**Hand-over note: visit to the joint purchasing office of the regional drainage boards**

The boards want a bare rubber track crawler chassis, hydraulically driven. Drill rigs, carriers and ditch-bank machines from several builders will go on top, because their wheeled carriers bog down. They need 250 a year under a framework tender, won by the lowest bid that complies. We should aim for about 6,500 euros each, ex works.

What they ask for:

- **Load:** 2,000 kg on top. Own mass 400 kg, because of their trailers.
- **Travel:** 2 km/h on the level. Loaded, it climbs 20 degrees, stands there with the engine off, and turns on the spot on level ground.
- **Soft ground:** mean pressure no more than 50 kPa once the tracks have sunk 20 mm.
- **Size:** at most 1,800 mm long and 1,100 mm wide. At least 140 mm clear under the middle, and the mounting face no more than 300 mm above the ground.
- **Machines on top:** their base frames are 480 mm wide and come down between the tracks. They are held by eight M14 bolts in four pairs. The pairs' centres form a rectangle 600 mm lengthwise by 400 mm across, and the bolts of a pair are 140 mm apart lengthwise.
- **Oil:** the machine on top supplies 25 MPa and up to 15 litres a minute a side, through one spring-centred valve a side. Its hoses have straight ISO 8434-1 ends, size 12 L, and bend no tighter than 100 mm radius.
- **Surroundings:** mud, stones, and water 200 mm deep.
- **Upkeep:** the depots set the tracks and change tracks and wheels themselves, with hand tools and ordinary greasing gear. Wheel seals, screws and hose fittings must be standard sizes that any dealer can supply.

Engine, pump and controls are not ours. How it is made, and by whom, is open.

**Design reasoning**

**Loads that follow from the note**

The pieces add up to about 429 kg, so the laden machine is 2,429 kg, or 23.8 kN. Spread over eight bottom rollers, that is 3.0 kN each. On a stone, one roller may take a whole side, 11.9 kN.

**Footprint: soft ground against the gate**

The sprocket is at the rear and the idler 1,226 mm ahead of it. At 20 mm sinkage the track bears at least that far: 23.8 kN / (2 × 0.23 × 1.226 m) = 42 kPa. A 180 mm track would give 54 kPa and fail, so the track is 230 wide, with 72 mm pitch and 47 links.

The track centres are 825 mm apart. For the 480 mm base frames that leaves 593 mm between the tracks and 519 between the screw heads on the motor housings, and it makes 1,057 mm overall. At 765 mm the tracks would still clear the frames, but the screw heads would leave only 459.

**Choices at the brief's limits**

| Question | Chosen | Rejected, and why |
|---|---|---|
| Drive | Motor with brake, and a 35:1 planetary gear in the sprocket's hub | Slow motor straight on the sprocket: its brake must hold 607 N m on the slope, against 17 N m ahead of the gear |
| Side beam | Channel open below, 190 mm deep, rollers between its walls | Closed box above the 130 mm rollers: only about 105 mm of depth is left |
| Cross structure | Two square tubes with pads, 29 kg, 17 MPa | 8 mm deck plate over all the bolts: 33 kg, 254 MPa. Heavier, and far more highly stressed |
| Track setting | Grease cylinder | M30 screw: strong enough, but its thread would lie in the mud, and the depots have greasing gear |

**Torque at the sprocket**

- The cords run at 149 mm radius. Thirteen teeth of 72 mm make 936 mm a turn, so 2 km/h is 36 rpm. At 200 ml a turn that takes 7.2 l/min.
- On 20 degrees, the slope takes 8.1 kN, rolling 2.0 kN (0.09 of the load) and speeding up at 0.5 m/s² 1.2 kN. That is about 850 N m a side, or 760 at steady speed.
- Turning on the spot takes about 950 N m at a friction of 0.6: (0.6 × 23.8 kN × 1.226 m / 4 / 0.825 m + 1.07 kN of rolling) × 0.149 m.
- Under load the motor shifts to 385 ml: 385 ml × 25 MPa / 2π × 0.88 = 1,348 N m, of which I count on 1,340. It is rated at 800 N m continuously.
- Nine M10 screws on a 180 mm circle pass 1,340 N m at 1.7 kN each.
- The drive's bearings must take 9.0 kN of track pull and up to 11.9 kN of weight. The supplier has to confirm this.

**Cross tubes between clearance and mounting face**

The limits of 140 and 300 mm leave 160 mm for the structure. A 100 × 100 × 6 tube with a 12 mm pad uses 112: its underside is at 160 and the pads are at 272. Each pad carries 4.9 kN, 212 mm from the track's centre, or 1.04 kN m. The pads overhang the tube, so the M14 bolts pass beside it.

**Letting a stone through without losing tension**

In reverse at peak torque both track runs pull on the idler: 2 × 1,340 / 0.149 = 18 kN. The recoil spring is fitted at 81 mm of compression and 233 N/mm, which is 18.9 kN. The 5% in hand is thin, as the track's own tension adds to the pull, so it isn't shown that the idler stays put. That tension has to be worked out before release, the preload raised if it takes more than the 0.9 kN left, and the result tested. It can recoil 32 mm; the track needs about 31 to ride over the sprocket's tips. At the stop the force is 26.3 kN, and the 40 mm plunger holds it at 21 MPa, against 40 for its seal.

The treads of the top and bottom rollers leave 72 mm of height between them, but the spring is 95 in diameter. The rollers are therefore waisted, and the spring dips 11.5 mm into the waists above and below. The same waists let the track's horns pass.

Nothing in the tensioner is screwed to the frame. The plunger rocks on the yoke and the spring cup stands loosely in a bulkhead, so errors in the welded frame don't bend the cylinder.

That leaves only the track to keep the idler unit in the beam, and with the track off its 36 kg could slide out onto someone's feet. So an M8 screw through the outer wall at the beam's nose stands ahead of the yoke. It leaves 24 mm of travel, clear of the 20 mm that a worn track asks. It holds the unit's weight but not the push of the grease, so the instruction plate must forbid pumping any in with the track off. Its wording isn't in the model yet.

**One hub for twelve wheels**

Mud and water call for closed, oil-filled hubs: two bronze bushes between floating face seals 38 × 51 × 20. A lighter top roller would do, but it would need a second pattern. The price aim decides for one roller shell in all ten places, and one set of bushes, collars and seals for rollers and idlers.

**Motor housing and hoses**

The drive sits behind the beam on a 15 mm plate, inside a rolled guard band. Its seat is faced, bored and drilled after welding, so weld distortion doesn't tilt the sprocket. The hose fittings face forward, 192 mm behind the crossbeam, and the hoses turn inboard through a notch in the end plate. There are no cables.

**Materials and processes at 250 a year**

| Pieces | Material | Process and what it asks |
|---|---|---|
| Beam halves, guard band | S355, 8 mm | Laser, then bent or rolled; one thickness |
| End plate, bulkhead, saddles, lugs, pads | S355 plate | Laser, flat outlines, welded |
| Crossbeams, guide rails | S355 tube and bar | Sawn; rails bevelled for their weld |
| Roller shells, idler wheels | 42CrMo4 | Sand cast, turned, treads hardened; draft and stock |
| Axles, plunger, tie rod | 42CrMo4 | Turned; axles hardened, running faces ground |
| Collars, grease cylinder | C45 | Turned |
| Sprocket | C45 | Laser, machined, hardened |
| Hub bushes | Phosphor bronze | Turned, grooves broached |
| Recoil spring | Spring steel | Hot coiled, shot peened, preset |
| Covers | S235, 3 mm | Laser |

No frame piece needs a die of its own. Bought in: tracks, travel drives, face seals, adjuster valves, hose fittings and screws.

**Building it, and the depot's work**

1. Weld rails and saddles into the beam halves, and join these round the bulkhead. Add end plate and housing.
2. Weld both side frames to the crossbeams, add the pads, machine the drives' seats, and paint.
3. Fill and plug the hubs on the bench. Build idler, yoke and preloaded spring into one unit.
4. Fit drives and sprockets. Slide the idler units in from the nose and fit their stops, then put the bottom rollers in from below and the top ones from above.
5. Let the idlers back, work the tracks on, pump in grease and fit the covers.

The depot sets the track through a round window in the outer wall. Loosening the valve there lets the idler back up to 50 mm to change the track. With the track off, a bottom roller comes out downward after two screws, and the idler unit forward after one.

**Check against the note**

- **2,000 kg load:** crossbeams at 17 MPa in even loading; of uneven loading only one case is estimated, under the motor housing below, so the rest has yet to be calculated, and the whole frame is to be tested.
- **400 kg own mass:** missed. The estimate is 429 kg, so some 30 kg must come out: how much the castings, plates and beams can spare has to be worked out. The model below still lacks the lighter pieces, and can't be released without them. At the crossbeams the beam walls must stay 8 mm thick, as 6 mm would raise the 264 MPa estimated below to at least 352 (264 × 8 / 6), against 355.
- **2 km/h:** met at 7.2 l/min of the 15 on offer.
- **20 degree climb:** met on torque, 850 N m of 1,340. Holding there: brake torque to be tested.
- **Turning on the spot:** about 950 N m of 1,340; to be tested, as friction varies.
- **50 kPa:** met, 42. On hard ground only the 670 mm between the outer rollers bears, giving 77.
- **Length and width:** met, 1,593 and 1,057 mm of 1,800 and 1,100. A worn track can add 20 mm of length.
- **140 mm clearance:** met under the middle, 160. Beside each track the motor housing hangs down to 77 mm over a 32 mm strip.
- **Mounting face and bolts:** met, 272 mm high of 300, with 16 mm holes 140 apart in pairs on 600 × 400 mm.
- **480 mm base frame:** met, with 593 mm free as far as 40 mm behind the rear bolts. Further back the motor housings rise to 313 mm and leave 519 between their screw heads, so a longer base frame fits there too. The 19 mm on either side of the frame let out the motor covers' upper screws, which need 15.
- **Hoses:** ends met; the bend is to be tried with the boards' hoses. Each drive also needs a case drain line to the tank, which the note doesn't offer: the boards must be asked for it.
- **Mud and water:** to be tested.
- **Upkeep:** track setting met, with a grease gun. Changing tracks and whole wheels with hand tools is to be tested. A new wheel seal needs a press, as the collars are pressed on.
- **Standard parts:** met for wheel seals, screws and fittings. Bushes and collars are our own.
- **Price:** not costed, so the 6,500 euros are open until the pieces are priced, before we bid. Common hubs, laser-cut plate and sawn tube serve it.

Weak spots that stay open:

- **Recoil spring:** at its stop it sees 8 × 26.3 kN × 76 mm / (π × 19³ mm³) = 742 MPa, against about 868 allowed in shear at rest (0.56 of the 1,550 MPa tensile strength that it is tempered to). With the curvature factor it is about 1,030, so its life under repeated recoil is still to be calculated. It relies on presetting and must never be pressed solid. The first ones are to be load tested.
- **Motor housing:** it overhangs the beam. With half the laden weight on one sprocket, I estimate a local peak of 264 MPa at the crossbeam's joint, against 355, still to be tested. A harder blow may bend it, so the worst blow and the weld's fatigue need a sum before release, and the joint a gusset if they ask for more.

design.py (build123d, millimetres) builds the pieces and their assembly, and ends with product, the parts list, where each made piece names the folder of its shop programs. Its other words: bodies: what moves as one, the first standing still; joins: how the copies of a body hold; joints: a tree, each at 0 in the pose drawn; stops: copies that meet at the end of a range; couples: gears, screws, belts and cables; rolls: how it runs on the floor; springs: their two ends; order: each copy with the way it comes from, and how far; show: about six seconds of the product at work; along: threaded on before the wire is fixed; carries: the load of its use; yearly: how many are made in a year; spec: the ratings, loads, sizes and flows of such a product; drives: what moves each axis; tools: tool points with their payload. Part 1 of 3:

FILE: design.py
"""Rubber track crawler chassis, 2 tonne class. The idlers are at the front (-y), the sprocket axis lies at y = 0, the left track at +x."""
from math import acos, atan2, cos, degrees, hypot, pi, radians, sin, tan

from build123d import *


# Layout. "Out" is measured from a track's middle plane, away from the chassis.
LEFT, RIGHT = 1, -1
SIDES = (LEFT, RIGHT)
GAUGE = 825
AXIS_Z = 195  # sprocket and idler
IDLER_Y = -1226
ROLLER_Z, ROLLER_YS = 105, (-280, -460, -700, -950)
TOP_ROLLER_Y, TOP_ROLLER_Z = -610, 307
TENSIONER_Z = (ROLLER_Z + TOP_ROLLER_Z) / 2  # its spring passes between the rollers
CROSSBEAM_YS = (-310, -910)
LEAD_IN, CORNER_R, SHOULDER_R = 1, 4, 2
RUNNING_PLAY, END_PLAY, SEAT_PLAY = 0.06, 0.2, 0.5
CLEAR = {6: 6.6, 8: 9, 10: 11, 12: 13}  # clearance holes by thread

# Rubber track 230 x 72 x 47; depths run outward from the surface that the rollers run on
TRACK_W, TRACK_LINKS, TRACK_T = 230, 47, 41
TRACK_GIVE = 1  # the rollers' flanges press this far into the rubber
CORD_DEPTH = 7  # steel cords and forged core bars lie in the rubber
TRACK_FLAT_W, TRACK_KNEE, TRACK_EDGE_DEPTH, CARCASS_T = 108, (75, 7), 10, 18
MOULD_SEAM_LINKS, MOULD_SEAM_W, MOULD_SEAM_H = (10, 11, 13, 32, 34, 35, 38), 2, 1  # links count from the rearmost tooth, over the top
PANELS, PANEL_X, PANEL_W, PANEL_R, PANEL_DEPTH = ((31.2, 65), (32.7, 65), (39.2, 150)), 92, 20, 5, 6.5  # link and length of the raised fields for its markings
RIB_W, RIB_DEPTH = 24, 23
BAR_PAD_L, BAR_PAD_W, BAR_PAD_DEPTH = 34, 22, 27
STAR_L, STAR_W, STAR_WAIST, STAR_H = 28, 18, 4, 1.5
POCKET_W, POCKET_MOUTH, POCKET_FLOOR, POCKET_DEPTH = 26, 48, 22, 20
HORN_H, HORN_X, HORN_FOOT, HORN_TOP = 26, 22, (16, 34), (11, 22)
LUG_SECTIONS = ((11, 13, 114, 62), (22, 15, 112, 41), (TRACK_T, 20, 102, 23))  # depth, inner end, outer end, length
LUG_APEX_X, LUG_SWEEP, LUG_SHIFT = 63, 24, 20
SIPE_COUNT, SIPE_PITCH, SIPE_SIZE, FLUTE_COUNT = 9, 8.5, 1.4, 4

# Side beam
BEAM_W, BEAM_T, BEAM_BEND_R = 145, 8, 8
BEAM_BOTTOM_Z, BEAM_TOP_Z, BEAM_REAR_Y = 90, 280, -200
BEAM_INSIDE = BEAM_W - 2 * BEAM_T
NOSE_Y, NOSE_TOP_Y, NOSE_BOTTOM_Y, NOSE_ZS = -1305, -1270, -1232, (151, 241)
STOP_Y = -1294  # a screw ahead of the yoke keeps the idler unit in; a worn track lets the yoke's arms come to -1286
SLOT_W, SLOT_END_Y, SLOT_R = 52, -1050, 18
WELL_W, WELL_L, WELL_R = 100, 144, 8
WINDOW_D, WINDOW_Y, WINDOW_Z = 68, -812, 215
VENT_D, VENT_Z = 8, 171  # vents the crossbeams during welding and drains them
ACCESS_COVER_D, ACCESS_SCREW_SPAN, COVER_T = 104, 86, 3
LABEL_L, LABEL_H, LABEL_T, LABEL_R, LABEL_Y, LABEL_Z = 200, 125, 1, 5, -371, 184
RIVET_D, RIVET_L, RIVET_HOLE, RIVET_INSET = 3, 8, 3.2, 6
LUG_W, LUG_H, LUG_T = 60, 45, 8
RAIL_W, RAIL_FRONT_Y, RAIL_L, RAIL_GAP, RAIL_BEVEL = 20, -1275, 260, 71, 7
TIE_FRONT_Y, TIE_REAR_Y, TIE_SLOT_END_Y, TIE_Z, TIE_T = -1228, -1022, -1058, 96, 12
SADDLE_L, SADDLE_H, SADDLE_T, SADDLE_LEAD_IN = 56, 42, 15, 2
BULKHEAD_T, BULKHEAD_BOTTOM_Z, BULKHEAD_CORNER = 15, 155, 12

# Welds
MAIN_FILLET, FILLET, BAND_FILLET, BEAD_CROWN, PAD_BEAD_L = 6, 5, 4, 0.8, 88
ROOT_GAP, ROOT_FACE, BEVEL_ANGLE = 1.5, 1.5, 30  # single V to ISO 9692-1 along the crown

# Crossbeams and pads
TUBE, TUBE_WALL, TUBE_R, TUBE_Z = 100, 6, 12, 210
TUBE_L = GAUGE - BEAM_W
PAD_L, PAD_W, PAD_T, PAD_R, PAD_X = 170, 100, 12, 10, 200
PAD_HOLE_D, PAD_HOLE_SPAN = 16, 140

# Motor housing
END_T, END_H, END_Z, END_OUT, END_R = 15, 200, 186, 78, 6
NOTCH_H, NOTCH_DEPTH, NOTCH_R = 110, 55, 10
SCRAPER_W, SCRAPER_H, SCRAPER_T, SCRAPER_OUT = 100, 80, 8, 22
HOUSING_FRONT_Y = BEAM_REAR_Y + END_T
GUARD_R, GUARD_T, GUARD_TAPER, GUARD_IN = 118, 8, 10, -147
MOUNT_OUT, MOUNT_T, MOTOR_PLATE_T, SPOT_FACE_D = -42, 12, 15, 194
COVER_GAP, COVER_SUNK = 1.5, 1
TAB_L, TAB_W, TAB_T, TAB_HOLE, TAB_RUN = 30, 28, 8, 17, 80

# Oil-filled hub of rollers and idlers: two bronze bushes between floating face seals. "Out" is from the hub's middle.
AXLE_D, JOURNAL_D, PRESS = 25, 30, 0.05  # the collars' fit, near H7/s6, also keeps the oil in
RELIEF_D, RELIEF_L, RELIEF_FLAT, RELIEF_R = 24.4, 3, 1.2, 0.6  # the grinding wheel runs out in it
CHAMBER_D, CHAMBER_W, OIL_GROOVE_W, OIL_GROOVE_DEPTH = 52, 10, 3, 0.8
BUSH_D, BUSH_L, BUSH_FLANGE_D, BUSH_FLANGE_T, BUSH_PRESS = 36, 18, 42, 2, 0.08
BUSH_BORE = JOURNAL_D + 0.06  # closes to the journal's nominal size as the bush is pressed in
SEAL_BORE, SEAL_D, SEAL_RING_W, SEAL_FLANGE_T, SEAL_RAMP_DS = 38, 51, 10, 2, (45, 39.5)  # floating seal 38 x 51 x 20
TORIC_BORE, TORIC_CORD, TORIC_OUT = 41, 5.5, 6.5
HOUSING_D, HOUSING_DEPTH, HOUSING_ANGLE, HOUSING_GAP = 53, 9, 10, 3  # the floating seal's standard housing
COLLAR_D, COLLAR_L, COLLAR_BOSS_D, COLLAR_FLOOR_R, LABYRINTH_D = 58, 12, 36, 2, 60
OIL_PLUG_D, OIL_PLUG_PITCH, OIL_PLUG_L, OIL_PLUG_SUNK, OIL_PLUG_THREAD_L = 8, 1, 8, 0.5, 11  # DIN 906
BUSH_SEAT = CHAMBER_W / 2 + BUSH_L
THRUST_OUT = BUSH_SEAT + BUSH_FLANGE_T
HUB_MOUTH = THRUST_OUT + HOUSING_DEPTH
SEAL_OUT, COLLAR_MOUTH = HUB_MOUTH + HOUSING_GAP / 2, HUB_MOUTH + HOUSING_GAP
COLLAR_OUT, SHOULDER_OUT = COLLAR_MOUTH + COLLAR_L, THRUST_OUT + END_PLAY
HOUSING_FLOOR_D = HOUSING_D - 2 * HOUSING_DEPTH * tan(radians(HOUSING_ANGLE))

# Rollers: the same shell above and below
ROLLER_D, ROLLER_W, ROLLER_EDGE = 130, 96, 1.5
WAIST_D, WAIST_W, WAIST_R, FLANGE_GAP, FLANGE_EDGE = 70, 61, 4, 68, 2.5
DISH_RIM_D, DISH_HUB_D, DISH_DEPTH, DISH_SLOPE, DISH_R = 114, 68, 4, 4, 6
AXLE_THREAD_L, AXLE_DRILL_L = 25, 31
SHIM = (24, 13, 0.5)  # up to two at each end of an axle take up what welding leaves between the walls
BOTTOM_AXLE_L, TOP_AXLE_L = BEAM_INSIDE - 2 * SHIM[2], WELL_W - 2 * SHIM[2]

# Idler and yoke
IDLER_D, GUIDE_W, IDLER_TREAD_D, IDLER_W, IDLER_EDGE = 280, 22, 228, 46, 3
IDLER_RIM_D, IDLER_WEB_T, IDLER_HUB_D, IDLER_HUB_L, IDLER_DRAFT, IDLER_FILLET = 196, 16, 76, 74, 3, 6
IDLER_CONE, IDLER_PLUG_OUT, IDLER_PLUG_DRILL_L = 16, 18, 28  # a 45 degree shoulder between hub and web takes the oil plug
IDLER_AXLE_L, IDLER_END_D, IDLER_END_TAPER, PIN_D, PIN_L, PIN_OUT = 126, 24, 2, 6, 60, 56
ARM_T, ARM_H, ARM_IN, ARM_NOSE, ARM_CORNER = 25, 70, 38.5, 40, 4
ARM_OUT = ARM_IN + ARM_T / 2
YOKE_Y, YOKE_T, YOKE_SCREW_SPAN, YOKE_THREAD_L, YOKE_DRILL_L = -1080, 20, 40, 24, 30

# Tensioner: a grease cylinder behind the yoke, and behind that the recoil spring on its tie rod
RECOIL, ADJUSTMENT = 32, 50  # the track needs 31 to ride over the sprocket's tips
SPRING_D, SPRING_WIRE, SPRING_COILS, SPRING_L, SPRING_FREE_L = 95, 19, 13, 368, 449
ROD_D, ROD_PLAY, ROD_LEAD_L, ROD_LEAD_ANGLE, ROD_SHOULDER_D, ROD_SPIGOT_D, ROD_SPIGOT_L, KEEPER_HOLE = 40, 0.05, 5, 15, 32, 24, 18, 7
BARREL_D, BARREL_BORE, BARREL_DEPTH, BARREL_FLOOR, GREASE_WAY_D = 65, 40.5, 142, 42, 16
LIP_ROOM_D, WIPER_GROOVE, SEAL_GROOVE = 45.5, (48, 5, 2), (50, 8, 11)  # diameter, width, depth under the mouth: ISO 6195 A and ISO 5597
GUIDE_GROOVES, GUIDE_RING_W = ((43, 10, 24), (43, 10, 56)), 9.7
SPIGOT_D, SPIGOT_L, FLAT_X, VALVE_Z = 56, 32, 25, 20
SEAT_T, SEAT_WING_H, SEAT_WING_PLAY = 15, 40, 1
CUP_T, CUP_SPIGOT_L, CUP_PILOT_D, CUP_PILOT_L, CUP_PLAY = 12, 20, 40, 20, 1
TIE_ROD_D, TAIL_D, STUD_D, STUD_PITCH, STUD_LS, STUD_RELIEF_D, STUD_RUN_OUT, STUD_CHAMFER = 30, 22, 16, 2, (22, 29), 13, 3.15, 1.5
STUD_THREAD_L, STUD_DRILL_L = 26, 32
VALVE_THREAD_D, VALVE_THREAD_L, VALVE_AF, VALVE_HEX_L = 14, 16, 19, 12
VALVE_RING = (18, 14.2, 1.5)  # DIN 7603
BARREL_Y, BARREL_L, ROD_Y = WINDOW_Y + VALVE_Z, BARREL_FLOOR + BARREL_DEPTH, YOKE_Y + YOKE_T
ROD_L = BARREL_Y - BARREL_FLOOR - ADJUSTMENT - ROD_Y
CUP_Y = BARREL_Y + SEAT_T + SPRING_L
TIE_ROD_L, TAIL_L = SEAT_T + SPRING_L - SPIGOT_L - CUP_SPIGOT_L - RECOIL, RECOIL + CUP_SPIGOT_L + CUP_T + CUP_PILOT_L

# Sprocket
TEETH, SPROCKET_T, ROOT_D, TIP_D = 13, 20, 283, 322
ROOT_W, GAP_W, ROOT_R, TIP_R = 24, 62, 10, 4
RECESS_D, RECESS_DEPTH = 214, 6
HUB_PILOT_D, HUB_BOLTS, HUB_BOLT_CIRCLE = 160, 9, 180  # the travel drive's sprocket flange

# Travel drive; pairs are from and to along its axis, measured out
CASE_PILOT_D, CASE_BOLTS, CASE_BOLT_CIRCLE, CASE_FLANGE_D, CASE_FLANGE_T = 150, 8, 170, 190, 14  # the frame flange
MOTOR_D, MOTOR_BACK, BRAKE_ROOM_D, BRAKE_ROOM_END, MOTOR_ROOM_D, MOTOR_ROOM_END = 116, -92, 96, -62, 70, -22
BLOCK_FRONT, BLOCK_REAR, BLOCK_H, BLOCK_T, BLOCK_CORNER, BLOCK_STEP, PORT_OUT = -50, 42, 116, 36, 8, 14, -110
TYPE_PLATE, TYPE_PLATE_X, BLOCK_SCREWS = (34, 54, 0.5), -27, ((-26, 46), (-26, -46), (26, 32), (26, -32))
WORK_PORT, DRAIN_PORT, PORT_L, PORT_PITCH = (16.7, 1.34), (13.2, 1.34), 12, 36  # G3/8 and G1/4
OIL_WAY_D, KIDNEY_W, KIDNEY_DEPTH, KIDNEY_ANGLE, DRAIN_X = 8, 6, 3, 124, -33
HUB_FLANGE_D, HUB_FLANGE_T, DRUM_D, DRUM_END, PILOT_END, TAPER_END = 200, 16, 150, 88, 14, 30
LID_D, LID_SPAN, PLUG_D, PLUG_CIRCLE, PLUG_ANGLE = 134, (76, 86), 26, 104, 57
MAIN_BORE, MAIN_D, MAIN_W, MAIN_OUTS, SPINDLE_END = 100, 125, 13, (-14, 5), 22
FACE_SEAL_BORE, FACE_SEAL_D = 108, 140
MODULE, RING_TEETH, BACKLASH = 1.5, 84, 0.25
FIRST_SUN, FIRST_PLANETS, FIRST_SPAN, CARRIER_SPAN = 12, 3, (58, 71), (51, 57.5)
SECOND_SUN, SECOND_PLANETS, SECOND_SPAN, POST_D, POST_HEAD = 24, 4, (25, 47), 18, (24, 2)
SHAFT_D, SHAFT_BEARING_D, SHAFT_BEARING_W, SEAL_W = 17, 30, 7, 7
SHAFT_BEARING_OUTS = (MOTOR_BACK - SHAFT_BEARING_W, MOTOR_ROOM_END)
CYLINDER_BLOCK_D, CYLINDER_BLOCK_SPAN, PISTONS, PISTON_D, PISTON_CIRCLE, PISTON_END, SWASH_ANGLE = 60, (-91.95, -56), 9, 11, 42, -44, 17
DISC_D, DISC_SPAN, BRAKE_SPRINGS, BRAKE_SPRING_D, BRAKE_SPRING_L = 86, (-69, -66), 8, 10, 10

# Hose adapters: straight studs to ISO 8434-1, size 12 L, with the 24 degree cone and M18 x 1.5
NIPPLE_D, NIPPLE_L, CONE_D, CONE_L, ADAPTER_AF, ADAPTER_HEX_L, CAP_L, CAP_DEPTH = 18, 11, 14.3, 7, 22, 7, 12, 9

FIRST_PLANET, SECOND_PLANET = (RING_TEETH - FIRST_SUN) // 2, (RING_TEETH - SECOND_SUN) // 2
CARRIER_RATIO, SECOND_RATIO = -RING_TEETH / SECOND_SUN, RING_TEETH / SECOND_PLANET  # turns for one of the hub
FIRST_RATIO = (1 - CARRIER_RATIO) * RING_TEETH / FIRST_PLANET
MOTOR_RATIO = CARRIER_RATIO - (1 - CARRIER_RATIO) * RING_TEETH / FIRST_SUN  # -35
UP, DOWN = (Align.CENTER, Align.CENTER, Align.MIN), (Align.CENTER, Align.CENTER, Align.MAX)
FLIP = Rot(180, 0, 0)


# ---------------------------------------------------------------- shared features

def disc(d, z0, z1, mode=Mode.ADD):
    """A round step or bore on the axis, from z0 to z1."""
    with Locations((0, 0, (z0 + z1) / 2)):
        Cylinder(d / 2, abs(z1 - z0), mode=mode)


def hexagon(af, z0, z1, mode=Mode.ADD):
    with BuildSketch(Plane.XY.offset(z0)) as outline:
        RegularPolygon(af / 2, 6, major_radius=False)
    extrude(outline.sketch, z1 - z0, mode=mode)


def rims(part, d, *heights):
    """The round edges of diameter d about the z axis at those heights."""
    return [e for e in part.edges().filter_by(GeomType.CIRCLE)
            if abs(2 * e.radius - d) < 1e-3 and any((e.arc_center - Vector(0, 0, z)).length < 1e-3 for z in heights)]


def drilled(d, depth):
    """A blind hole down from z = 0 that ends in the drill's point."""
    with BuildPart() as hole:
        with BuildSketch(Plane.XZ):
            Polygon((0, 0), (0, -depth - d / 2 / tan(radians(59))), (d / 2, -depth), (d / 2, 0), align=None)
        revolve(axis=Axis.Z)
    return hole.part


def tapped(d, pitch, thread_l, drill_l):
    with BuildPart() as hole:
        add(drilled(d - pitch, drill_l))
        disc(d, -thread_l, 0)
    return hole.part


def circle_of(d, count, start=0):
    return [(d / 2 * cos(a), d / 2 * sin(a)) for a in (radians(start + 360 * k / count) for k in range(count))]


def make_ring(outside, bore, width):
    """Washers, spacers, seals and the like, standing on z = 0."""
    with BuildPart() as ring:
        disc(outside, 0, width)
        disc(bore, 0, width, Mode.SUBTRACT)
    return ring.part


# ---------------------------------------------------------------- frame

BEND_Z = BEAM_TOP_Z - BEAM_T - BEAM_BEND_R
ACCESS_SCREWS = [(WINDOW_Y + way * ACCESS_SCREW_SPAN / 2, WINDOW_Z) for way in (-1, 1)]
LABEL_HOLES = [(a * (LABEL_L / 2 - RIVET_INSET), b * (LABEL_H / 2 - RIVET_INSET)) for a in (-1, 1) for b in (-1, 1)]
LABEL_RIVETS = [(LABEL_Y + a, LABEL_Z + b) for a, b in LABEL_HOLES]


def seam_section():
    """The groove between the two halves of a side beam, under y = 0."""
    root, mouth = ROOT_GAP / 2, ROOT_GAP / 2 + (BEAM_T - ROOT_FACE) * tan(radians(BEVEL_ANGLE))
    half = [(mouth, 0), (root, ROOT_FACE - BEAM_T), (root, -BEAM_T)]
    with BuildSketch() as section:
        Polygon(*[(-x, y) for x, y in half], *half[::-1], align=None)
    return section.sketch


def make_beam_half(wall_side, outer, label=False):
    """A side beam is a channel, open below: the idler slides in its nose, the rollers sit between its walls."""
    # The channel is too deep for the brake, so it is two bevelled angles, welded right through along the crown
    wall = Plane.YZ.offset(wall_side * (BEAM_W - BEAM_T) / 2)
    with BuildPart() as half:
        with BuildSketch(Plane.XZ.offset(-BEAM_REAR_Y)):
            for width, top, radius, mode in ((BEAM_W, BEAM_TOP_Z, BEAM_BEND_R + BEAM_T, Mode.ADD), (BEAM_INSIDE, BEAM_TOP_Z - BEAM_T, BEAM_BEND_R, Mode.SUBTRACT)):
                with Locations((0, top)):
                    RectangleRounded(width, 2 * top, radius, align=(Align.CENTER, Align.MAX), mode=mode)
        extrude(amount=BEAM_REAR_Y - NOSE_Y)
        with BuildSketch(Plane.YZ):  # side outline with the bevelled nose
            Polygon((BEAM_REAR_Y, BEAM_BOTTOM_Z), (BEAM_REAR_Y, BEAM_TOP_Z), (NOSE_TOP_Y, BEAM_TOP_Z), (NOSE_TOP_Y, BEND_Z),
                    (NOSE_Y, NOSE_ZS[1]), (NOSE_Y, NOSE_ZS[0]), (NOSE_BOTTOM_Y, BEAM_BOTTOM_Z), align=None)
            with Locations(*[(y, ROLLER_Z) for y in ROLLER_YS]):
                Circle(CLEAR[12] / 2, mode=Mode.SUBTRACT)
        extrude(amount=BEAM_W, dir=(wall_side, 0, 0), mode=Mode.INTERSECT)
        with BuildSketch(Plane.XY.offset(BEAM_TOP_Z)):  # idler slot and the top roller's well
            with Locations((0, NOSE_Y)):
                RectangleRounded(SLOT_W, 2 * (SLOT_END_Y - NOSE_Y), SLOT_R)
            with Locations((0, TOP_ROLLER_Y)):
                RectangleRounded(WELL_W, WELL_L, WELL_R)
        extrude(amount=-BEAM_T, mode=Mode.SUBTRACT)
        extrude(Plane.XZ * Pos(0, BEAM_TOP_Z) * seam_section(), -NOSE_Y, dir=(0, -1, 0), mode=Mode.SUBTRACT)
        with BuildSketch(wall):
            if outer:
                with Locations((WINDOW_Y, WINDOW_Z)):
                    Circle(WINDOW_D / 2)
                with Locations(*ACCESS_SCREWS):
                    Circle(6 / 2)  # M6
                with Locations((STOP_Y, AXIS_Z)):
                    Circle(8 / 2)  # M8
            else:
                with Locations(*[(y, VENT_Z) for y in CROSSBEAM_YS]):
                    Circle(VENT_D / 2)
            if label:
                with Locations(*LABEL_RIVETS):
                    Circle(RIVET_D / 2)
        extrude(amount=BEAM_T, both=True, mode=Mode.SUBTRACT)
    return half.part


def make_left_outer_beam():
    return make_beam_half(LEFT, outer=True, label=True)


def make_left_inner_beam():
    return make_beam_half(RIGHT, outer=False)


def make_right_outer_beam():
    return make_beam_half(RIGHT, outer=True)


def make_right_inner_beam():
    return make_beam_half(LEFT, outer=False)


def make_guide_rail():
    """Welded to the wall at its ends and along its bevel, where the seam stays below the sliding face and clear of the yoke."""
    with BuildPart() as rail:
        Box(RAIL_W, RAIL_W, RAIL_L, align=UP)
        chamfer(rail.edges().filter_by(Axis.Z).group_by(Axis.X)[-1].sort_by(Axis.Y)[-1], RAIL_BEVEL)
    return rail.part


def make_nose_tie():
    """Ties the walls together under the yoke, against side loads on the idler."""
    with BuildPart() as tie:
        with BuildSketch():
            Rectangle(BEAM_INSIDE, TIE_REAR_Y - TIE_FRONT_Y, align=(Align.CENTER, Align.MIN))
            SlotOverall(2 * (TIE_SLOT_END_Y - TIE_FRONT_Y), SLOT_W, rotation=90, mode=Mode.SUBTRACT)
        extrude(amount=TIE_T)
    return tie.part


def make_axle_saddle():
    """Welded inside a wall. The roller's axle comes in from below and bears in the slot's end, so its bolt carries no weight."""
    bottom, slot = BEAM_BOTTOM_Z - ROLLER_Z, AXLE_D + PRESS + SEAT_PLAY
    with BuildPart() as saddle:
        with BuildSketch() as outline:
            with Locations((0, bottom)):
                Rectangle(SADDLE_L, SADDLE_H, align=(Align.CENTER, Align.MIN))
                SlotOverall(AXLE_D + PRESS - 2 * bottom, slot, rotation=90, mode=Mode.SUBTRACT)
            chamfer([v for v in outline.vertices().group_by(Axis.Y)[0] if abs(v.X) < slot], SADDLE_LEAD_IN)
        extrude(amount=SADDLE_T)
    return saddle.part


def make_bulkhead():
    top, bottom = BEAM_TOP_Z - BEAM_T - TENSIONER_Z, BULKHEAD_BOTTOM_Z - TENSIONER_Z
    with BuildPart() as bulkhead:
        with BuildSketch() as outline:
            with Locations((0, (top + bottom) / 2)):
                Rectangle(BEAM_INSIDE, top - bottom)
            chamfer(outline.vertices().group_by(Axis.Y)[-1], BULKHEAD_CORNER)
            Circle((CUP_PILOT_D + CUP_PLAY) / 2, mode=Mode.SUBTRACT)
        extrude(amount=BULKHEAD_T)
    return bulkhead.part


def make_roller_lug():
    with BuildPart() as lug:
        with BuildSketch():
            with Locations((0, BEAM_TOP_Z + LUG_H / 2 - TOP_ROLLER_Z)):
                Rectangle(LUG_W, LUG_H)
            Circle(CLEAR[12] / 2, mode=Mode.SUBTRACT)
        extrude(amount=LUG_T)
    return lug.part


def make_end_plate():
    """Closes the beam and carries the motor housing; the host's hoses come in by the notch."""
    with BuildPart() as plate:
        with BuildSketch() as outline:
            with Locations(((END_OUT + GUARD_IN) / 2, 0)):
                Rectangle(END_OUT - GUARD_IN, END_H)
            fillet(outline.vertices().group_by(Axis.X)[-1], END_R)
            with Locations((GUARD_IN, AXIS_Z - END_Z)):
                RectangleRounded(2 * NOTCH_DEPTH, NOTCH_H, NOTCH_R, mode=Mode.SUBTRACT)
        extrude(amount=END_T)
    return plate.part


def make_scraper_plate():
    with BuildPart() as plate:
        Box(SCRAPER_W, SCRAPER_H, SCRAPER_T, align=UP)
    return plate.part


def housing_outline(radius, front):
    """Round about the drive's axis, tapering toward the end plate."""
    taper = radians(GUARD_TAPER)
    tangent = (-radius * sin(taper), radius * cos(taper))
    corner = (front, radius / cos(taper) + front * tan(taper))
    with BuildSketch() as outline:
        with BuildLine():
            ThreePointArc(tangent, (radius, 0), (tangent[0], -tangent[1]))
            Polyline(tangent, corner, (front, -corner[1]), (tangent[0], -tangent[1]))
        make_face()
    return outline.sketch


GUARD_BORE_R = GUARD_R - GUARD_T
GUARD_W = MOUNT_OUT - MOUNT_T + MOTOR_PLATE_T - GUARD_IN
GUARD_LEG = (-HOUSING_FRONT_Y - GUARD_R * sin(radians(GUARD_TAPER))) / cos(radians(GUARD_TAPER))
TAB_PLACES = [Pos(GUARD_BORE_R - 1, 0)] + [Rot(0, 0, way * (90 + GUARD_TAPER)) * Pos(GUARD_BORE_R, way * TAB_RUN) for way in (1, -1)]
COVER_SCREWS = [place * Pos(-TAB_HOLE, 0) for place in TAB_PLACES]
CASE_HOLES = circle_of(CASE_BOLT_CIRCLE, CASE_BOLTS, 180 / CASE_BOLTS)


def make_motor_plate():
    """The drive's seat is faced, bored and drilled in the welded frame."""
    with BuildPart() as plate:
        extrude(housing_outline(GUARD_BORE_R, HOUSING_FRONT_Y), MOTOR_PLATE_T, dir=(0, 0, 1))
        disc(SPOT_FACE_D, MOUNT_T, MOTOR_PLATE_T, Mode.SUBTRACT)
        Hole(CASE_PILOT_D / 2)
        chamfer(rims(plate, CASE_PILOT_D, MOUNT_T), LEAD_IN)
        with Locations(*CASE_HOLES):
            Hole(CLEAR[10] / 2)
    return plate.part


def make_guard_band():
    with BuildPart() as band:
        with BuildSketch():
            with BuildLine() as middle:
                bow = CenterArc((0, 0), GUARD_R - GUARD_T / 2, -90 - GUARD_TAPER, 180 + 2 * GUARD_TAPER)
                PolarLine(bow @ 0, GUARD_LEG, 180 - GUARD_TAPER)
                PolarLine(bow @ 1, GUARD_LEG, 180 + GUARD_TAPER)
            trace(middle.line, GUARD_T)
        extrude(amount=GUARD_W, dir=(0, 0, 1))
    return band.part


def make_cover_tab():
    with BuildPart() as tab:
        with BuildSketch() as outline:
            Rectangle(TAB_L, TAB_W, align=(Align.MAX, Align.CENTER))
            fillet(outline.vertices().group_by(Axis.X)[0], CORNER_R)
            with Locations((-TAB_HOLE, 0)):
                Circle(8 / 2, mode=Mode.SUBTRACT)  # M8
        extrude(amount=TAB_T)
    return tab.part


def make_crossbeam():
    with BuildPart() as tube:
        with BuildSketch(Plane.YZ):
            RectangleRounded(TUBE, TUBE, TUBE_R)
            RectangleRounded(TUBE - 2 * TUBE_WALL, TUBE - 2 * TUBE_WALL, TUBE_R - TUBE_WALL, mode=Mode.SUBTRACT)
        extrude(amount=TUBE_L / 2, both=True)
    return tube.part


def make_pad():
    with BuildPart() as pad:
        with BuildSketch():
            RectangleRounded(PAD_W, PAD_L, PAD_R)
            with GridLocations(0, PAD_HOLE_SPAN, 1, 2):
                Circle(PAD_HOLE_D / 2, mode=Mode.SUBTRACT)
        extrude(amount=PAD_T)
    return pad.part


# ---------------------------------------------------------------- the weld beads on the outside

BEAM_OUTER_R = BEAM_BEND_R + BEAM_T
BAND_CORNER = GUARD_R / cos(radians(GUARD_TAPER)) + HOUSING_FRONT_Y * tan(radians(GUARD_TAPER))
CROWN_SEAMS = ((SLOT_END_Y, TOP_ROLLER_Y - WELL_L / 2), (TOP_ROLLER_Y + WELL_L / 2, BEAM_REAR_Y))


def bead_section(leg, rise=0):
    """A fillet between the y axis and a face that rises from the x axis."""
    toe = Vector(leg, 0).rotate(Axis.Z, rise)
    with BuildSketch() as section:
        with BuildLine():
            Polyline((0, leg), (0, 0), toe)
            SagittaArc((0, leg), toe, BEAD_CROWN)
        make_face()
    return section.sketch


def make_straight_bead(leg, length, rise=0):
    with BuildPart() as bead:
        extrude(bead_section(leg, rise), length / 2, both=True)
    return bead.part


def make_ring_bead(leg, width, height, radius):
    """Round a tube that stands on z = 0."""
    with BuildPart() as bead:
        with BuildSketch(mode=Mode.PRIVATE) as tube:
            RectangleRounded(width, height, radius)
        sweep(Plane.XZ * Pos(width / 2, 0) * bead_section(leg), tube.wire())
    return bead.part


def make_end_bead():
    with BuildPart() as bead:
        add(make_ring_bead(FILLET, BEAM_W, 2 * (BEAM_TOP_Z - BEAM_BOTTOM_Z), BEAM_OUTER_R))
        split(bisect_by=Plane.XZ, keep=Keep.BOTTOM)
    return bead.part


def make_lug_bead():
    """Its toe lies on the beam's bend."""
    with BuildPart() as bead:
        add(make_straight_bead(FILLET, LUG_W, -20))
        with Locations((BEAM_W / 2 - BEAM_OUTER_R - WELL_W / 2 - LUG_T, -BEAM_OUTER_R)):
            Cylinder(BEAM_OUTER_R, LUG_W, mode=Mode.SUBTRACT)
    return bead.part


def make_crown_seam(front, rear):
    """Fills the groove from root to face; the cap is dressed by hand."""
    with BuildPart() as seam:
        extrude(seam_section(), (rear - front) / 2, both=True)
    return seam.part



def make_motor_cover():
    with BuildPart() as cover:
        extrude(housing_outline(GUARD_BORE_R - COVER_GAP, HOUSING_FRONT_Y + COVER_GAP), COVER_T, dir=(0, 0, 1))
        with Locations(*COVER_SCREWS):
            Hole(CLEAR[8] / 2)
    return cover.part


def make_access_cover():
    with BuildPart() as cover:
        disc(ACCESS_COVER_D, 0, COVER_T)
        with GridLocations(ACCESS_SCREW_SPAN, 0, 2, 1):
            Hole(CLEAR[6] / 2)
    return cover.part


def make_instruction_plate():
    with BuildPart() as plate:
        with BuildSketch():
            RectangleRounded(LABEL_L, LABEL_H, LABEL_R)
            with Locations(*LABEL_HOLES):
                Circle(RIVET_HOLE / 2, mode=Mode.SUBTRACT)
        extrude(amount=LABEL_T)
    return plate.part


# ---------------------------------------------------------------- hubs of rollers and idlers

def hub_profile(face):
    """Diameters and places of a hub's bore from its face inward: the labyrinth round the collar, the seal's housing, the bush's seat."""
    flange = BUSH_FLANGE_D + 2 * SEAT_PLAY
    return [(LABYRINTH_D, face), (LABYRINTH_D, HUB_MOUTH), (HOUSING_D + LEAD_IN, HUB_MOUTH), (HOUSING_D - LEAD_IN * tan(radians(HOUSING_ANGLE)), HUB_MOUTH - LEAD_IN / 2),
            (HOUSING_FLOOR_D, THRUST_OUT), (flange, THRUST_OUT), (flange, BUSH_SEAT), (BUSH_D + LEAD_IN, BUSH_SEAT), (BUSH_D, BUSH_SEAT - LEAD_IN / 2)]


def make_hub_bore(face, plug, drill_l):
    """With the oil chamber and its filling hole. A hub takes 14 ml of SAE 30, up to its axis; the air above gives the oil room to expand."""
    with BuildPart() as bore:
        with BuildSketch(Plane.XZ):
            Polygon((0, 0), (BUSH_D / 2, 0), *[(d / 2, z) for d, z in hub_profile(face)[::-1]], (0, face), align=None)
            mirror(about=Plane.XZ)
        revolve(axis=Axis.Z)
        disc(CHAMBER_D, -CHAMBER_W / 2, CHAMBER_W / 2)
        with Locations(plug):
            add(tapped(OIL_PLUG_D, OIL_PLUG_PITCH, OIL_PLUG_THREAD_L, drill_l))
    return bore.part


def make_hub_bush():
    """Two grooves lead the oil through the bore to the thrust face and the seal."""
    with BuildPart() as bush:
        disc(BUSH_D + BUSH_PRESS, -BUSH_L, 0)
        disc(BUSH_FLANGE_D, 0, BUSH_FLANGE_T)
        Hole(BUSH_BORE / 2)
        chamfer(rims(bush, BUSH_D + BUSH_PRESS, -BUSH_L) + rims(bush, BUSH_BORE, -BUSH_L, BUSH_FLANGE_T), LEAD_IN / 2)
        Box(JOURNAL_D + 2 * OIL_GROOVE_DEPTH, OIL_GROOVE_W, 2 * BUSH_L, mode=Mode.SUBTRACT)
    return bush.part


COLLAR_BOSS_L = COLLAR_MOUTH - SHOULDER_OUT


def make_hub_collar():
    """Pressed onto the axle up to its shoulder. It houses the seal's fixed half, and its boss takes the bush's thrust."""
    with BuildPart() as collar:
        disc(COLLAR_D, 0, COLLAR_L)
        disc(COLLAR_BOSS_D, -COLLAR_BOSS_L, 0)
        with BuildSketch(Plane.XZ) as housing:
            Polygon((COLLAR_BOSS_D / 2, 0), (HOUSING_D / 2, 0), (HOUSING_FLOOR_D / 2, HOUSING_DEPTH), (COLLAR_BOSS_D / 2, HOUSING_DEPTH), align=None)
            fillet([v for v in housing.vertices() if v.Y > 1], COLLAR_FLOOR_R)
        revolve(axis=Axis.Z, mode=Mode.SUBTRACT)
        Hole(AXLE_D / 2)
        chamfer(rims(collar, COLLAR_BOSS_D, -COLLAR_BOSS_L) + rims(collar, COLLAR_D, 0, COLLAR_L) + rims(collar, AXLE_D, -COLLAR_BOSS_L, COLLAR_L), LEAD_IN / 2)
    return collar.part


def make_axle(length):
    """The journal, and a seat for a collar on either side."""
    seat = AXLE_D + PRESS
    with BuildPart() as axle:
        disc(seat, -length / 2, length / 2)
        disc(JOURNAL_D - RUNNING_PLAY, -SHOULDER_OUT, SHOULDER_OUT)
        chamfer(rims(axle, JOURNAL_D - RUNNING_PLAY, -SHOULDER_OUT, SHOULDER_OUT), LEAD_IN / 2)
        for way in (1, -1):
            shoulder = way * SHOULDER_OUT
            with BuildSketch(Plane.XZ) as relief:
                Polygon((AXLE_D, shoulder), (RELIEF_D / 2, shoulder), (RELIEF_D / 2, shoulder + way * RELIEF_FLAT), (seat / 2, shoulder + way * RELIEF_L), align=None)
                fillet(relief.vertices().sort_by_distance((RELIEF_D / 2, shoulder))[0], RELIEF_R)
            revolve(axis=Axis.Z, mode=Mode.SUBTRACT)
    return axle.part


# ---------------------------------------------------------------- rollers

ROLLER_PLUG, ROLLER_PLUG_DRILL_L = Pos(WAIST_D / 2, 0, 0) * Rot(0, 90, 0), (WAIST_D - BUSH_D) / 2 - 3


def roller_section(stock=0):
    """Half the shell's cast section, with stock on the treads and faces. Waist, flanks and dishes stay as cast."""
    tread, face, floor = ROLLER_D / 2, ROLLER_W / 2, ROLLER_W / 2 - DISH_DEPTH
    lip, draft = stock * DISH_SLOPE / DISH_DEPTH, stock / 8
    half = [(WAIST_D / 2, WAIST_W / 2), (tread - FLANGE_EDGE, FLANGE_GAP / 2), (tread + stock + draft, FLANGE_GAP / 2 + FLANGE_EDGE + stock + draft), (tread + stock, face + stock),
            (DISH_RIM_D / 2 + lip, face + stock), (DISH_RIM_D / 2 - DISH_SLOPE, floor), (DISH_HUB_D / 2 + DISH_SLOPE, floor), (DISH_HUB_D / 2 - lip, face + stock), (0, face + stock)]
    with BuildSketch() as section:
        Polygon(*[(r, -z) for r, z in half[::-1]], *half, align=None)
        for height, radius in ((floor, DISH_R), (WAIST_W / 2, WAIST_R)):
            fillet([v for v in section.vertices() if abs(abs(v.Y) - height) < 1e-6], radius)
    return section.sketch


def make_roller_shell():
    """Its two flanges run on the rubber, outside the track's horns."""
    face = ROLLER_W / 2
    with BuildPart() as shell:
        revolve(Plane.XZ * roller_section(), Axis.Z)
        chamfer(rims(shell, ROLLER_D, -face, face), ROLLER_EDGE)
        add(make_hub_bore(face, ROLLER_PLUG, ROLLER_PLUG_DRILL_L), mode=Mode.SUBTRACT)
    return shell.part


def make_roller_axle(length):
    with BuildPart() as axle:
        add(make_axle(length))
        chamfer(rims(axle, AXLE_D + PRESS, -length / 2, length / 2), LEAD_IN)
        with Locations(*both_ends(Pos(), length / 2)):
            add(tapped(12, 1.75, AXLE_THREAD_L, AXLE_DRILL_L), mode=Mode.SUBTRACT)
    return axle.part


def make_bottom_axle():
    return make_roller_axle(BOTTOM_AXLE_L)


def make_top_axle():
    return make_roller_axle(TOP_AXLE_L)


# ---------------------------------------------------------------- idler and tensioner

IDLER_PLUG = Pos((IDLER_HUB_D + IDLER_WEB_T) / 2 + IDLER_CONE - IDLER_PLUG_OUT, 0, IDLER_PLUG_OUT) * Rot(0, 45, 0)


def idler_section(stock=0):
    """Half the wheel's cast section: hub, web and rim, with stock on the faces that are turned."""
    lean = tan(radians(IDLER_DRAFT))
    hub, rim, web = IDLER_HUB_L / 2 + stock, IDLER_W / 2 + stock, IDLER_WEB_T / 2
    guide, cone = GUIDE_W / 2 + stock, web + IDLER_CONE
    tread, tip = IDLER_TREAD_D / 2 + stock, IDLER_D / 2 + stock
    hub_r, rim_r = IDLER_HUB_D / 2, IDLER_RIM_D / 2
    pull = lean if stock else 0
    with BuildSketch() as section:
        Polygon((0, 0), (tip + pull * guide, 0), (tip, guide), (tread + pull * (rim - guide), guide), (tread, rim),
                (rim_r + lean * (rim - web), rim), (rim_r, web), (hub_r + IDLER_CONE, web), (hub_r, cone), (hub_r - lean * (hub - cone), hub), (0, hub), align=None)
        fillet([v for v in section.vertices() if min(abs(v.Y - web), abs(v.Y - cone)) < 1e-6], IDLER_FILLET)
        fillet([v for v in section.vertices() if abs(v.Y - guide) < 1e-6 and v.X < tip - 1], SHOULDER_R + stock / 2)
        mirror(about=Plane.XZ)
    return section.sketch


def make_idler_wheel():
    """The middle rim runs on the core bars between the horns, the two treads under the horns."""
    with BuildPart() as wheel:
        with BuildSketch(Plane.XZ):
            add(idler_section())
        revolve(axis=Axis.Z)
        chamfer(rims(wheel, IDLER_D, -GUIDE_W / 2, GUIDE_W / 2) + rims(wheel, IDLER_TREAD_D, -IDLER_W / 2, IDLER_W / 2), IDLER_EDGE)
        add(make_hub_bore(IDLER_HUB_L / 2, IDLER_PLUG, IDLER_PLUG_DRILL_L), mode=Mode.SUBTRACT)
    return wheel.part


def make_idler_axle():
    """The collars pass freely over its thinner ends and their pin holes."""
    end, half = IDLER_END_D - RUNNING_PLAY, IDLER_AXLE_L / 2
    with BuildPart() as axle:
        add(make_axle(2 * COLLAR_OUT))
        disc(end, -half, half)
        chamfer(rims(axle, end, -half, half), LEAD_IN)
        with Locations(*both_ends(Pos(), COLLAR_OUT)):
            add(Pos(0, 0, -IDLER_END_TAPER) * make_ring(JOURNAL_D, end, IDLER_END_TAPER), mode=Mode.SUBTRACT)
            Cone((AXLE_D + PRESS) / 2, end / 2, IDLER_END_TAPER, align=DOWN)
        with Locations(*[Pos(0, 0, way * PIN_OUT) * Rot(90, 0, 0) for way in (1, -1)]):
            Hole(PIN_D / 2)
    return axle.part


ARM_L = YOKE_Y - IDLER_Y
ARM_POCKET_Z, ARM_PIN_Z = ARM_OUT - COLLAR_OUT, ARM_OUT - PIN_OUT


def make_yoke_arm():
    """Slides between the guide rails; its origin is on the idler's axis, and the collar lies in its pocket."""
    with BuildPart() as arm:
        with BuildSketch() as outline:
            with Locations(((ARM_L - ARM_NOSE) / 2, 0)):
                Rectangle(ARM_L + ARM_NOSE, ARM_H)
            chamfer(outline.vertices().group_by(Axis.X)[0], ARM_CORNER)
            Circle(IDLER_END_D / 2, mode=Mode.SUBTRACT)
        extrude(amount=ARM_T / 2, both=True)
        disc(LABYRINTH_D, ARM_POCKET_Z, ARM_T / 2, Mode.SUBTRACT)
        chamfer(rims(arm, IDLER_END_D, ARM_POCKET_Z), LEAD_IN)
        with Locations(Pos(0, 0, ARM_PIN_Z) * Rot(90, 0, 0)):
            Hole(PIN_D / 2)
        with Locations(*[Pos(ARM_L, way * YOKE_SCREW_SPAN / 2) * Rot(0, 90, 0) for way in (1, -1)]):
            add(tapped(10, 1.5, YOKE_THREAD_L, YOKE_DRILL_L), mode=Mode.SUBTRACT)
    return arm.part


YOKE_HOLES = [(a * ARM_OUT, AXIS_Z - TENSIONER_Z + b * YOKE_SCREW_SPAN / 2) for a in (1, -1) for b in (1, -1)]
KEEPER = Pos(0, AXIS_Z - TENSIONER_Z, YOKE_T / 2) * Rot(90, 0, 0)


def make_yoke_plate():
    """The piston rod bears on its underside."""
    with BuildPart() as plate:
        with BuildSketch():
            with Locations((0, AXIS_Z - TENSIONER_Z)):
                RectangleRounded(2 * (ARM_IN + ARM_T), ARM_H, CORNER_R)
            Circle((ROD_SPIGOT_D + SEAT_PLAY) / 2, mode=Mode.SUBTRACT)
            with Locations(*YOKE_HOLES):
                Circle(CLEAR[10] / 2, mode=Mode.SUBTRACT)
        extrude(amount=YOKE_T)
        with Locations(KEEPER):
            Hole(PIN_D / 2)
    return plate.part


ROD_TIP_D = ROD_D - ROD_PLAY - 2 * ROD_LEAD_L * tan(radians(ROD_LEAD_ANGLE))


def make_piston_rod():
    """A plunger. Its small shoulder rocks on the yoke plate, where a pin keeps its spigot loosely, so that the rails can't bend it."""
    with BuildPart() as rod:
        disc(ROD_D - ROD_PLAY, ROD_LEAD_L - ROD_L, 0)
        with Locations((0, 0, -ROD_L)):
            Cone(ROD_TIP_D / 2, (ROD_D - ROD_PLAY) / 2, ROD_LEAD_L, align=UP)
        chamfer(rims(rod, ROD_D - ROD_PLAY, 0), (ROD_D - ROD_PLAY - ROD_SHOULDER_D) / 2)
        disc(ROD_SPIGOT_D, 0, ROD_SPIGOT_L)
        chamfer(rims(rod, ROD_SPIGOT_D, ROD_SPIGOT_L), LEAD_IN)
        with Locations(KEEPER):
            Hole(KEEPER_HOLE / 2)
    return rod.part


VALVE_PLACE = Pos(FLAT_X, 0, VALVE_Z) * Rot(0, 90, 0)
GROOVES = (WIPER_GROOVE, SEAL_GROOVE, *GUIDE_GROOVES)

def make_grease_cylinder():
    """Its shoulder, at z = 0, bears on the spring seat. The flat carries the valve and keeps it toward the window."""
    with BuildPart() as barrel:
        disc(SPIGOT_D, -SPIGOT_L, 0)
        disc(BARREL_D, 0, BARREL_L)
        chamfer(rims(barrel, SPIGOT_D, -SPIGOT_L) + rims(barrel, BARREL_D, BARREL_L), 2 * LEAD_IN)
        disc(BARREL_BORE, BARREL_FLOOR, BARREL_L, Mode.SUBTRACT)
        disc(LIP_ROOM_D, BARREL_L - WIPER_GROOVE[2], BARREL_L, Mode.SUBTRACT)
        for d, width, depth in GROOVES:
            disc(d, BARREL_L - depth - width, BARREL_L - depth, Mode.SUBTRACT)
        with Locations((0, 0, BARREL_FLOOR)):
            add(drilled(GREASE_WAY_D, BARREL_FLOOR - VALVE_Z), mode=Mode.SUBTRACT)
        with Locations(Pos(0, 0, -SPIGOT_L) * FLIP):
            add(tapped(STUD_D, STUD_PITCH, STUD_THREAD_L, STUD_DRILL_L), mode=Mode.SUBTRACT)
        with Locations((FLAT_X, 0, 2 * VALVE_Z)):
            Box(BARREL_D, BARREL_D, 2 * VALVE_Z + SPIGOT_L, align=(Align.MIN, Align.CENTER, Align.MAX), mode=Mode.SUBTRACT)
        with Locations(VALVE_PLACE):
            add(tapped(VALVE_THREAD_D, 1.5, VALVE_THREAD_L + 1, FLAT_X - 2), mode=Mode.SUBTRACT)
    return barrel.part


def make_spring_seat():
    """Its wings slide between the walls, and its hole is keyed to the cylinder's flat."""
    with BuildPart() as seat:
        with BuildSketch() as outline:
            RectangleRounded(BEAM_INSIDE - 2 * SEAT_WING_PLAY, SEAT_WING_H, CORNER_R)
            Circle(SPRING_D / 2)
            fillet([v for v in outline.vertices() if abs(hypot(v.X, v.Y) - SPRING_D / 2) < 1e-3], CORNER_R)
        extrude(amount=SEAT_T)
        with BuildSketch():
            Circle((SPIGOT_D + SEAT_PLAY) / 2)
            split(bisect_by=Plane.YZ.offset(FLAT_X + SEAT_PLAY / 2), keep=Keep.BOTTOM)
        extrude(amount=SEAT_T, mode=Mode.SUBTRACT)
    return seat.part


def make_recoil_spring():
    """Hot coiled from 51CrV4, tempered, shot peened and preset beyond its stop."""
    return make_ring(SPRING_D, SPRING_D - 2 * SPRING_WIRE, SPRING_L)


NUT_SEAT = -TIE_ROD_L - TAIL_L
STUDS = [(Pos(), STUD_LS[0]), (Pos(0, 0, NUT_SEAT) * FLIP, STUD_LS[1])]


def make_tie_rod():
    """Screwed into the cylinder at z = 0. The nut, tight on the tail's end, fixes the preload; the shoulder ahead of the tail ends the recoil."""
    with BuildPart() as rod:
        disc(TIE_ROD_D, -TIE_ROD_L, 0)
        disc(TAIL_D, NUT_SEAT, -TIE_ROD_L)
        disc(STUD_RELIEF_D, 0, STUD_RUN_OUT)
        disc(STUD_D, STUD_RUN_OUT, STUD_LS[0])
        disc(STUD_D, NUT_SEAT - STUD_LS[1], NUT_SEAT)
        chamfer(rims(rod, STUD_D, STUD_LS[0], NUT_SEAT - STUD_LS[1]), STUD_CHAMFER)
        chamfer(rims(rod, TIE_ROD_D, 0, -TIE_ROD_L) + rims(rod, TAIL_D, NUT_SEAT), LEAD_IN / 2)
    return rod.part


def make_spring_cup():
    """The spring's rear seat. It stands loosely in the bulkhead's hole, and the tie rod's tail slides through it."""
    back = -CUP_T - CUP_PILOT_L
    with BuildPart() as cup:
        disc(SPIGOT_D, 0, CUP_SPIGOT_L)
        disc(SPRING_D, -CUP_T, 0)
        disc(CUP_PILOT_D, back, -CUP_T)
        Hole((TAIL_D + CUP_PLAY) / 2)
        chamfer(rims(cup, SPIGOT_D, CUP_SPIGOT_L) + rims(cup, CUP_PILOT_D, back), 3 * LEAD_IN)
    return cup.part


def make_adjuster_valve():
    """Check valve with a grease nipple to DIN 71412; loosening it lets the grease out."""
    with BuildPart() as valve:
        disc(VALVE_THREAD_D, -VALVE_THREAD_L, 0)
        hexagon(VALVE_AF, 0, VALVE_HEX_L)
        hexagon(11, VALVE_HEX_L, VALVE_HEX_L + 5)
        disc(4.5, VALVE_HEX_L, VALVE_HEX_L + 11)
        with Locations((0, 0, VALVE_HEX_L + 12)):
            Sphere(3.25)
        Hole(1.25)
    return valve.part


# ---------------------------------------------------------------- sprocket and travel drive

HUB_HOLES = circle_of(HUB_BOLT_CIRCLE, HUB_BOLTS)


def make_sprocket():
    with BuildPart() as sprocket:
        with BuildSketch() as teeth:
            tip = (TIP_D ** 2 - GAP_W ** 2) ** 0.5 / 2
            gap = [Vector(tip, -GAP_W / 2), Vector(ROOT_D / 2, -ROOT_W / 2), Vector(ROOT_D / 2, ROOT_W / 2), Vector(tip, GAP_W / 2)]
            Polygon(*[p.rotate(Axis.Z, 360 * (k + 0.5) / TEETH) for k in range(TEETH) for p in gap], align=None)
            fillet([v for v in teeth.vertices() if hypot(v.X, v.Y) < ROOT_D / 2 + 1], ROOT_R)
            fillet([v for v in teeth.vertices() if hypot(v.X, v.Y) > TIP_D / 2 - 0.1], TIP_R)
        extrude(amount=SPROCKET_T)
        disc(RECESS_D, SPROCKET_T - RECESS_DEPTH, SPROCKET_T, Mode.SUBTRACT)
        fillet(rims(sprocket, RECESS_D, SPROCKET_T - RECESS_DEPTH), SHOULDER_R)
        Hole(HUB_PILOT_D / 2)
        chamfer(rims(sprocket, HUB_PILOT_D, 0), LEAD_IN)
        with Locations(*HUB_HOLES):
            Hole(CLEAR[10] / 2)
    return sprocket.part


def gear(teeth, span, addendum=0.8, dedendum=1.25, backlash=BACKLASH, turn=0, mode=Mode.ADD):
    """Stub involute teeth of 20 degrees, the first on +x."""
    pitch_r = MODULE * teeth / 2
    base_r, root_r, tip_r = pitch_r * cos(radians(20)), pitch_r - dedendum * MODULE, pitch_r + addendum * MODULE
    foot_r = max(base_r, root_r)

    def involute(r):
        angle = acos(base_r / max(r, base_r))
        return tan(angle) - angle

    def flank(k, way, r):
        angle = radians(turn) + 2 * pi * k / teeth + way * ((pi * MODULE - backlash) / 4 / pitch_r + involute(pitch_r) - involute(r))
        return r * cos(angle), r * sin(angle)

    edges = []
    for k in range(teeth):
        for way in (-1, 1):
            edges.append(Edge.make_three_point_arc(*[flank(k, way, r) for r in (foot_r, (foot_r + tip_r) / 2, tip_r)]))
            if root_r < foot_r:
                edges.append(Edge.make_line(flank(k, way, root_r), flank(k, way, foot_r)))
        edges.append(Edge.make_line(flank(k, -1, tip_r), flank(k, 1, tip_r)))
        edges.append(Edge.make_line(flank(k, 1, root_r), flank(k + 1, -1, root_r)))
    extrude(Pos(0, 0, span[0]) * Face(Wire(edges)), span[1] - span[0], dir=(0, 0, 1), mode=mode)


def planet_places(sun, planet, count):
    """Each planet on its post, turned into mesh with the sun."""
    posts = circle_of(MODULE * (sun + planet), count)
    return [Pos(*at) * Rot(0, 0, 360 * k / count * (1 + sun / planet) + 180 + 180 / planet) for k, at in enumerate(posts)]


def make_posts(sun, planet, count, root, span):
    with BuildPart() as posts:
        for at in circle_of(MODULE * (sun + planet), count):
            with Locations(at):
                disc(POST_D, root, span[1] + END_PLAY)
                disc(POST_HEAD[0], span[1] + END_PLAY, span[1] + POST_HEAD[1])
    return posts.part


CASE_FLANGE_END = MOUNT_OUT + CASE_FLANGE_T
HUB_BACK = -SPROCKET_T / 2 - HUB_FLANGE_T


def make_drive_case():
    """Motor housing, frame flange and spindle; the second stage's planets run on its four posts."""
    with BuildPart() as case:
        disc(MOTOR_D, MOTOR_BACK, MOUNT_OUT)
        disc(CASE_PILOT_D - RUNNING_PLAY, MOUNT_OUT - MOUNT_T, MOUNT_OUT)
        chamfer(rims(case, CASE_PILOT_D - RUNNING_PLAY, MOUNT_OUT - MOUNT_T), LEAD_IN)
        disc(CASE_FLANGE_D, MOUNT_OUT, CASE_FLANGE_END)
        disc(FACE_SEAL_BORE - 1, CASE_FLANGE_END, MAIN_OUTS[0])
        disc(MAIN_BORE, MAIN_OUTS[0], SECOND_SPAN[0] - END_PLAY)
        disc(FACE_SEAL_BORE - 1, MAIN_OUTS[1] + MAIN_W, SPINDLE_END)  # bearing nut
        add(make_posts(SECOND_SUN, SECOND_PLANET, SECOND_PLANETS, SPINDLE_END, SECOND_SPAN))
        disc(BRAKE_ROOM_D, MOTOR_BACK, BRAKE_ROOM_END, Mode.SUBTRACT)
        disc(MOTOR_ROOM_D, MOTOR_BACK, MOTOR_ROOM_END, Mode.SUBTRACT)
        disc(SHAFT_BEARING_D, MOTOR_BACK, MOTOR_ROOM_END + SHAFT_BEARING_W + SEAL_W, Mode.SUBTRACT)
        Hole(SHAFT_D / 2 + 2)
        for at in CASE_HOLES:
            with Locations(at):
                disc(10, MOUNT_OUT, CASE_FLANGE_END, Mode.SUBTRACT)
    return case.part


WORK_PORTS = [Pos(BLOCK_FRONT, way * PORT_PITCH, PORT_OUT) * Rot(0, -90, 0) for way in (1, -1)]
DRAIN = Pos(BLOCK_FRONT, 0, PORT_OUT) * Rot(0, -90, 0)


def make_valve_block():
    """Closes the motor. Ports A and B lead to the kidneys under the cylinders, the drain between them into the case."""
    # The counterbalance spool, the shuttle that releases the brake and their drillings are left out
    back = MOTOR_BACK - BLOCK_T
    with BuildPart() as block:
        with BuildSketch(Plane.XY.offset(back)) as outline:
            with Locations((BLOCK_FRONT, 0)):
                Rectangle(BLOCK_REAR - BLOCK_FRONT - 2 * BLOCK_STEP, BLOCK_H, align=(Align.MIN, Align.CENTER))
                Rectangle(BLOCK_REAR - BLOCK_FRONT, BLOCK_H - 2 * BLOCK_STEP, align=(Align.MIN, Align.CENTER))
            chamfer(outline.vertices().group_by(Axis.X)[0], BLOCK_CORNER)
            fillet(outline.vertices().group_by(Axis.X)[-1], BLOCK_CORNER)
        extrude(amount=BLOCK_T)
        disc(MOTOR_D, MOTOR_BACK - 4, MOTOR_BACK)
        disc(SHAFT_BEARING_D, SHAFT_BEARING_OUTS[0], MOTOR_BACK, Mode.SUBTRACT)
        disc(SHAFT_BEARING_D - 4, SHAFT_BEARING_OUTS[0] - 1, MOTOR_BACK, Mode.SUBTRACT)
        with Locations((TYPE_PLATE_X, 0, back)):
            Box(*TYPE_PLATE, align=DOWN)
        for at in BLOCK_SCREWS:  # sunk heads of its four screws
            with Locations(at):
                add(Pos(0, 0, back) * make_ring(15, 13, 8), mode=Mode.SUBTRACT)
                with Locations((0, 0, back)):
                    add(make_hex_key(6, 5), mode=Mode.SUBTRACT)
        for place, (d, _) in [(WORK_PORTS[0], WORK_PORT), (WORK_PORTS[1], WORK_PORT), (DRAIN, DRAIN_PORT)]:
            with Locations(place):
                disc(d, -PORT_L - 3, 0, Mode.SUBTRACT)
        with Locations(DRAIN):
            disc(OIL_WAY_D, BLOCK_FRONT - DRAIN_X - KIDNEY_W / 2, 0, Mode.SUBTRACT)
        with Locations((DRAIN_X, 0)):
            disc(KIDNEY_W, PORT_OUT, MOTOR_BACK, Mode.SUBTRACT)
        for way, port in zip((1, -1), WORK_PORTS):
            with Locations(port):
                disc(OIL_WAY_D, BLOCK_FRONT - OIL_WAY_D / 2, 0, Mode.SUBTRACT)
            with BuildSketch(Plane.XY.offset(MOTOR_BACK)):
                SlotArc(Edge.make_circle(PISTON_CIRCLE / 2, start_angle=way * 90 - KIDNEY_ANGLE / 2, end_angle=way * 90 + KIDNEY_ANGLE / 2), KIDNEY_W)
            extrude(amount=KIDNEY_DEPTH, dir=(0, 0, -1), mode=Mode.SUBTRACT)
            start, end = Vector(0, way * PISTON_CIRCLE / 2, MOTOR_BACK - KIDNEY_DEPTH / 3), Vector(0, way * PORT_PITCH, PORT_OUT)
            with Locations(Plane(start, z_dir=end - start)):
                disc(KIDNEY_W - 0.5, 0, (end - start).length, Mode.SUBTRACT)
    return block.part


def make_swash_plate():
    """Drawn at its steep angle (11 ml a turn); at travel speed it tilts back to 5.7 ml."""
    with BuildPart() as plate:
        disc(MOTOR_ROOM_D, PISTON_END, MOTOR_ROOM_END)
        Hole(SHAFT_BEARING_D / 2 - 2)
        split(bisect_by=Plane.XY.offset((PISTON_END + MOTOR_ROOM_END) / 2).rotated((0, SWASH_ANGLE, 0)))
    return plate.part


def make_brake_pack():
    """Eight springs press the release piston and two plates onto the rotor's disc."""
    with BuildPart() as brake:
        disc(BRAKE_ROOM_D, MOTOR_BACK + BRAKE_SPRING_L, BRAKE_ROOM_END)
        Hole(CYLINDER_BLOCK_D / 2 + 3)
        disc(DISC_D + 2, DISC_SPAN[0] - END_PLAY, DISC_SPAN[1] + END_PLAY, Mode.SUBTRACT)
        with Locations(*[(*at, MOTOR_BACK) for at in circle_of(DISC_D - 5, BRAKE_SPRINGS, 180 / BRAKE_SPRINGS)]):
            add(make_ring(BRAKE_SPRING_D, BRAKE_SPRING_D / 2, BRAKE_SPRING_L))
    return brake.part
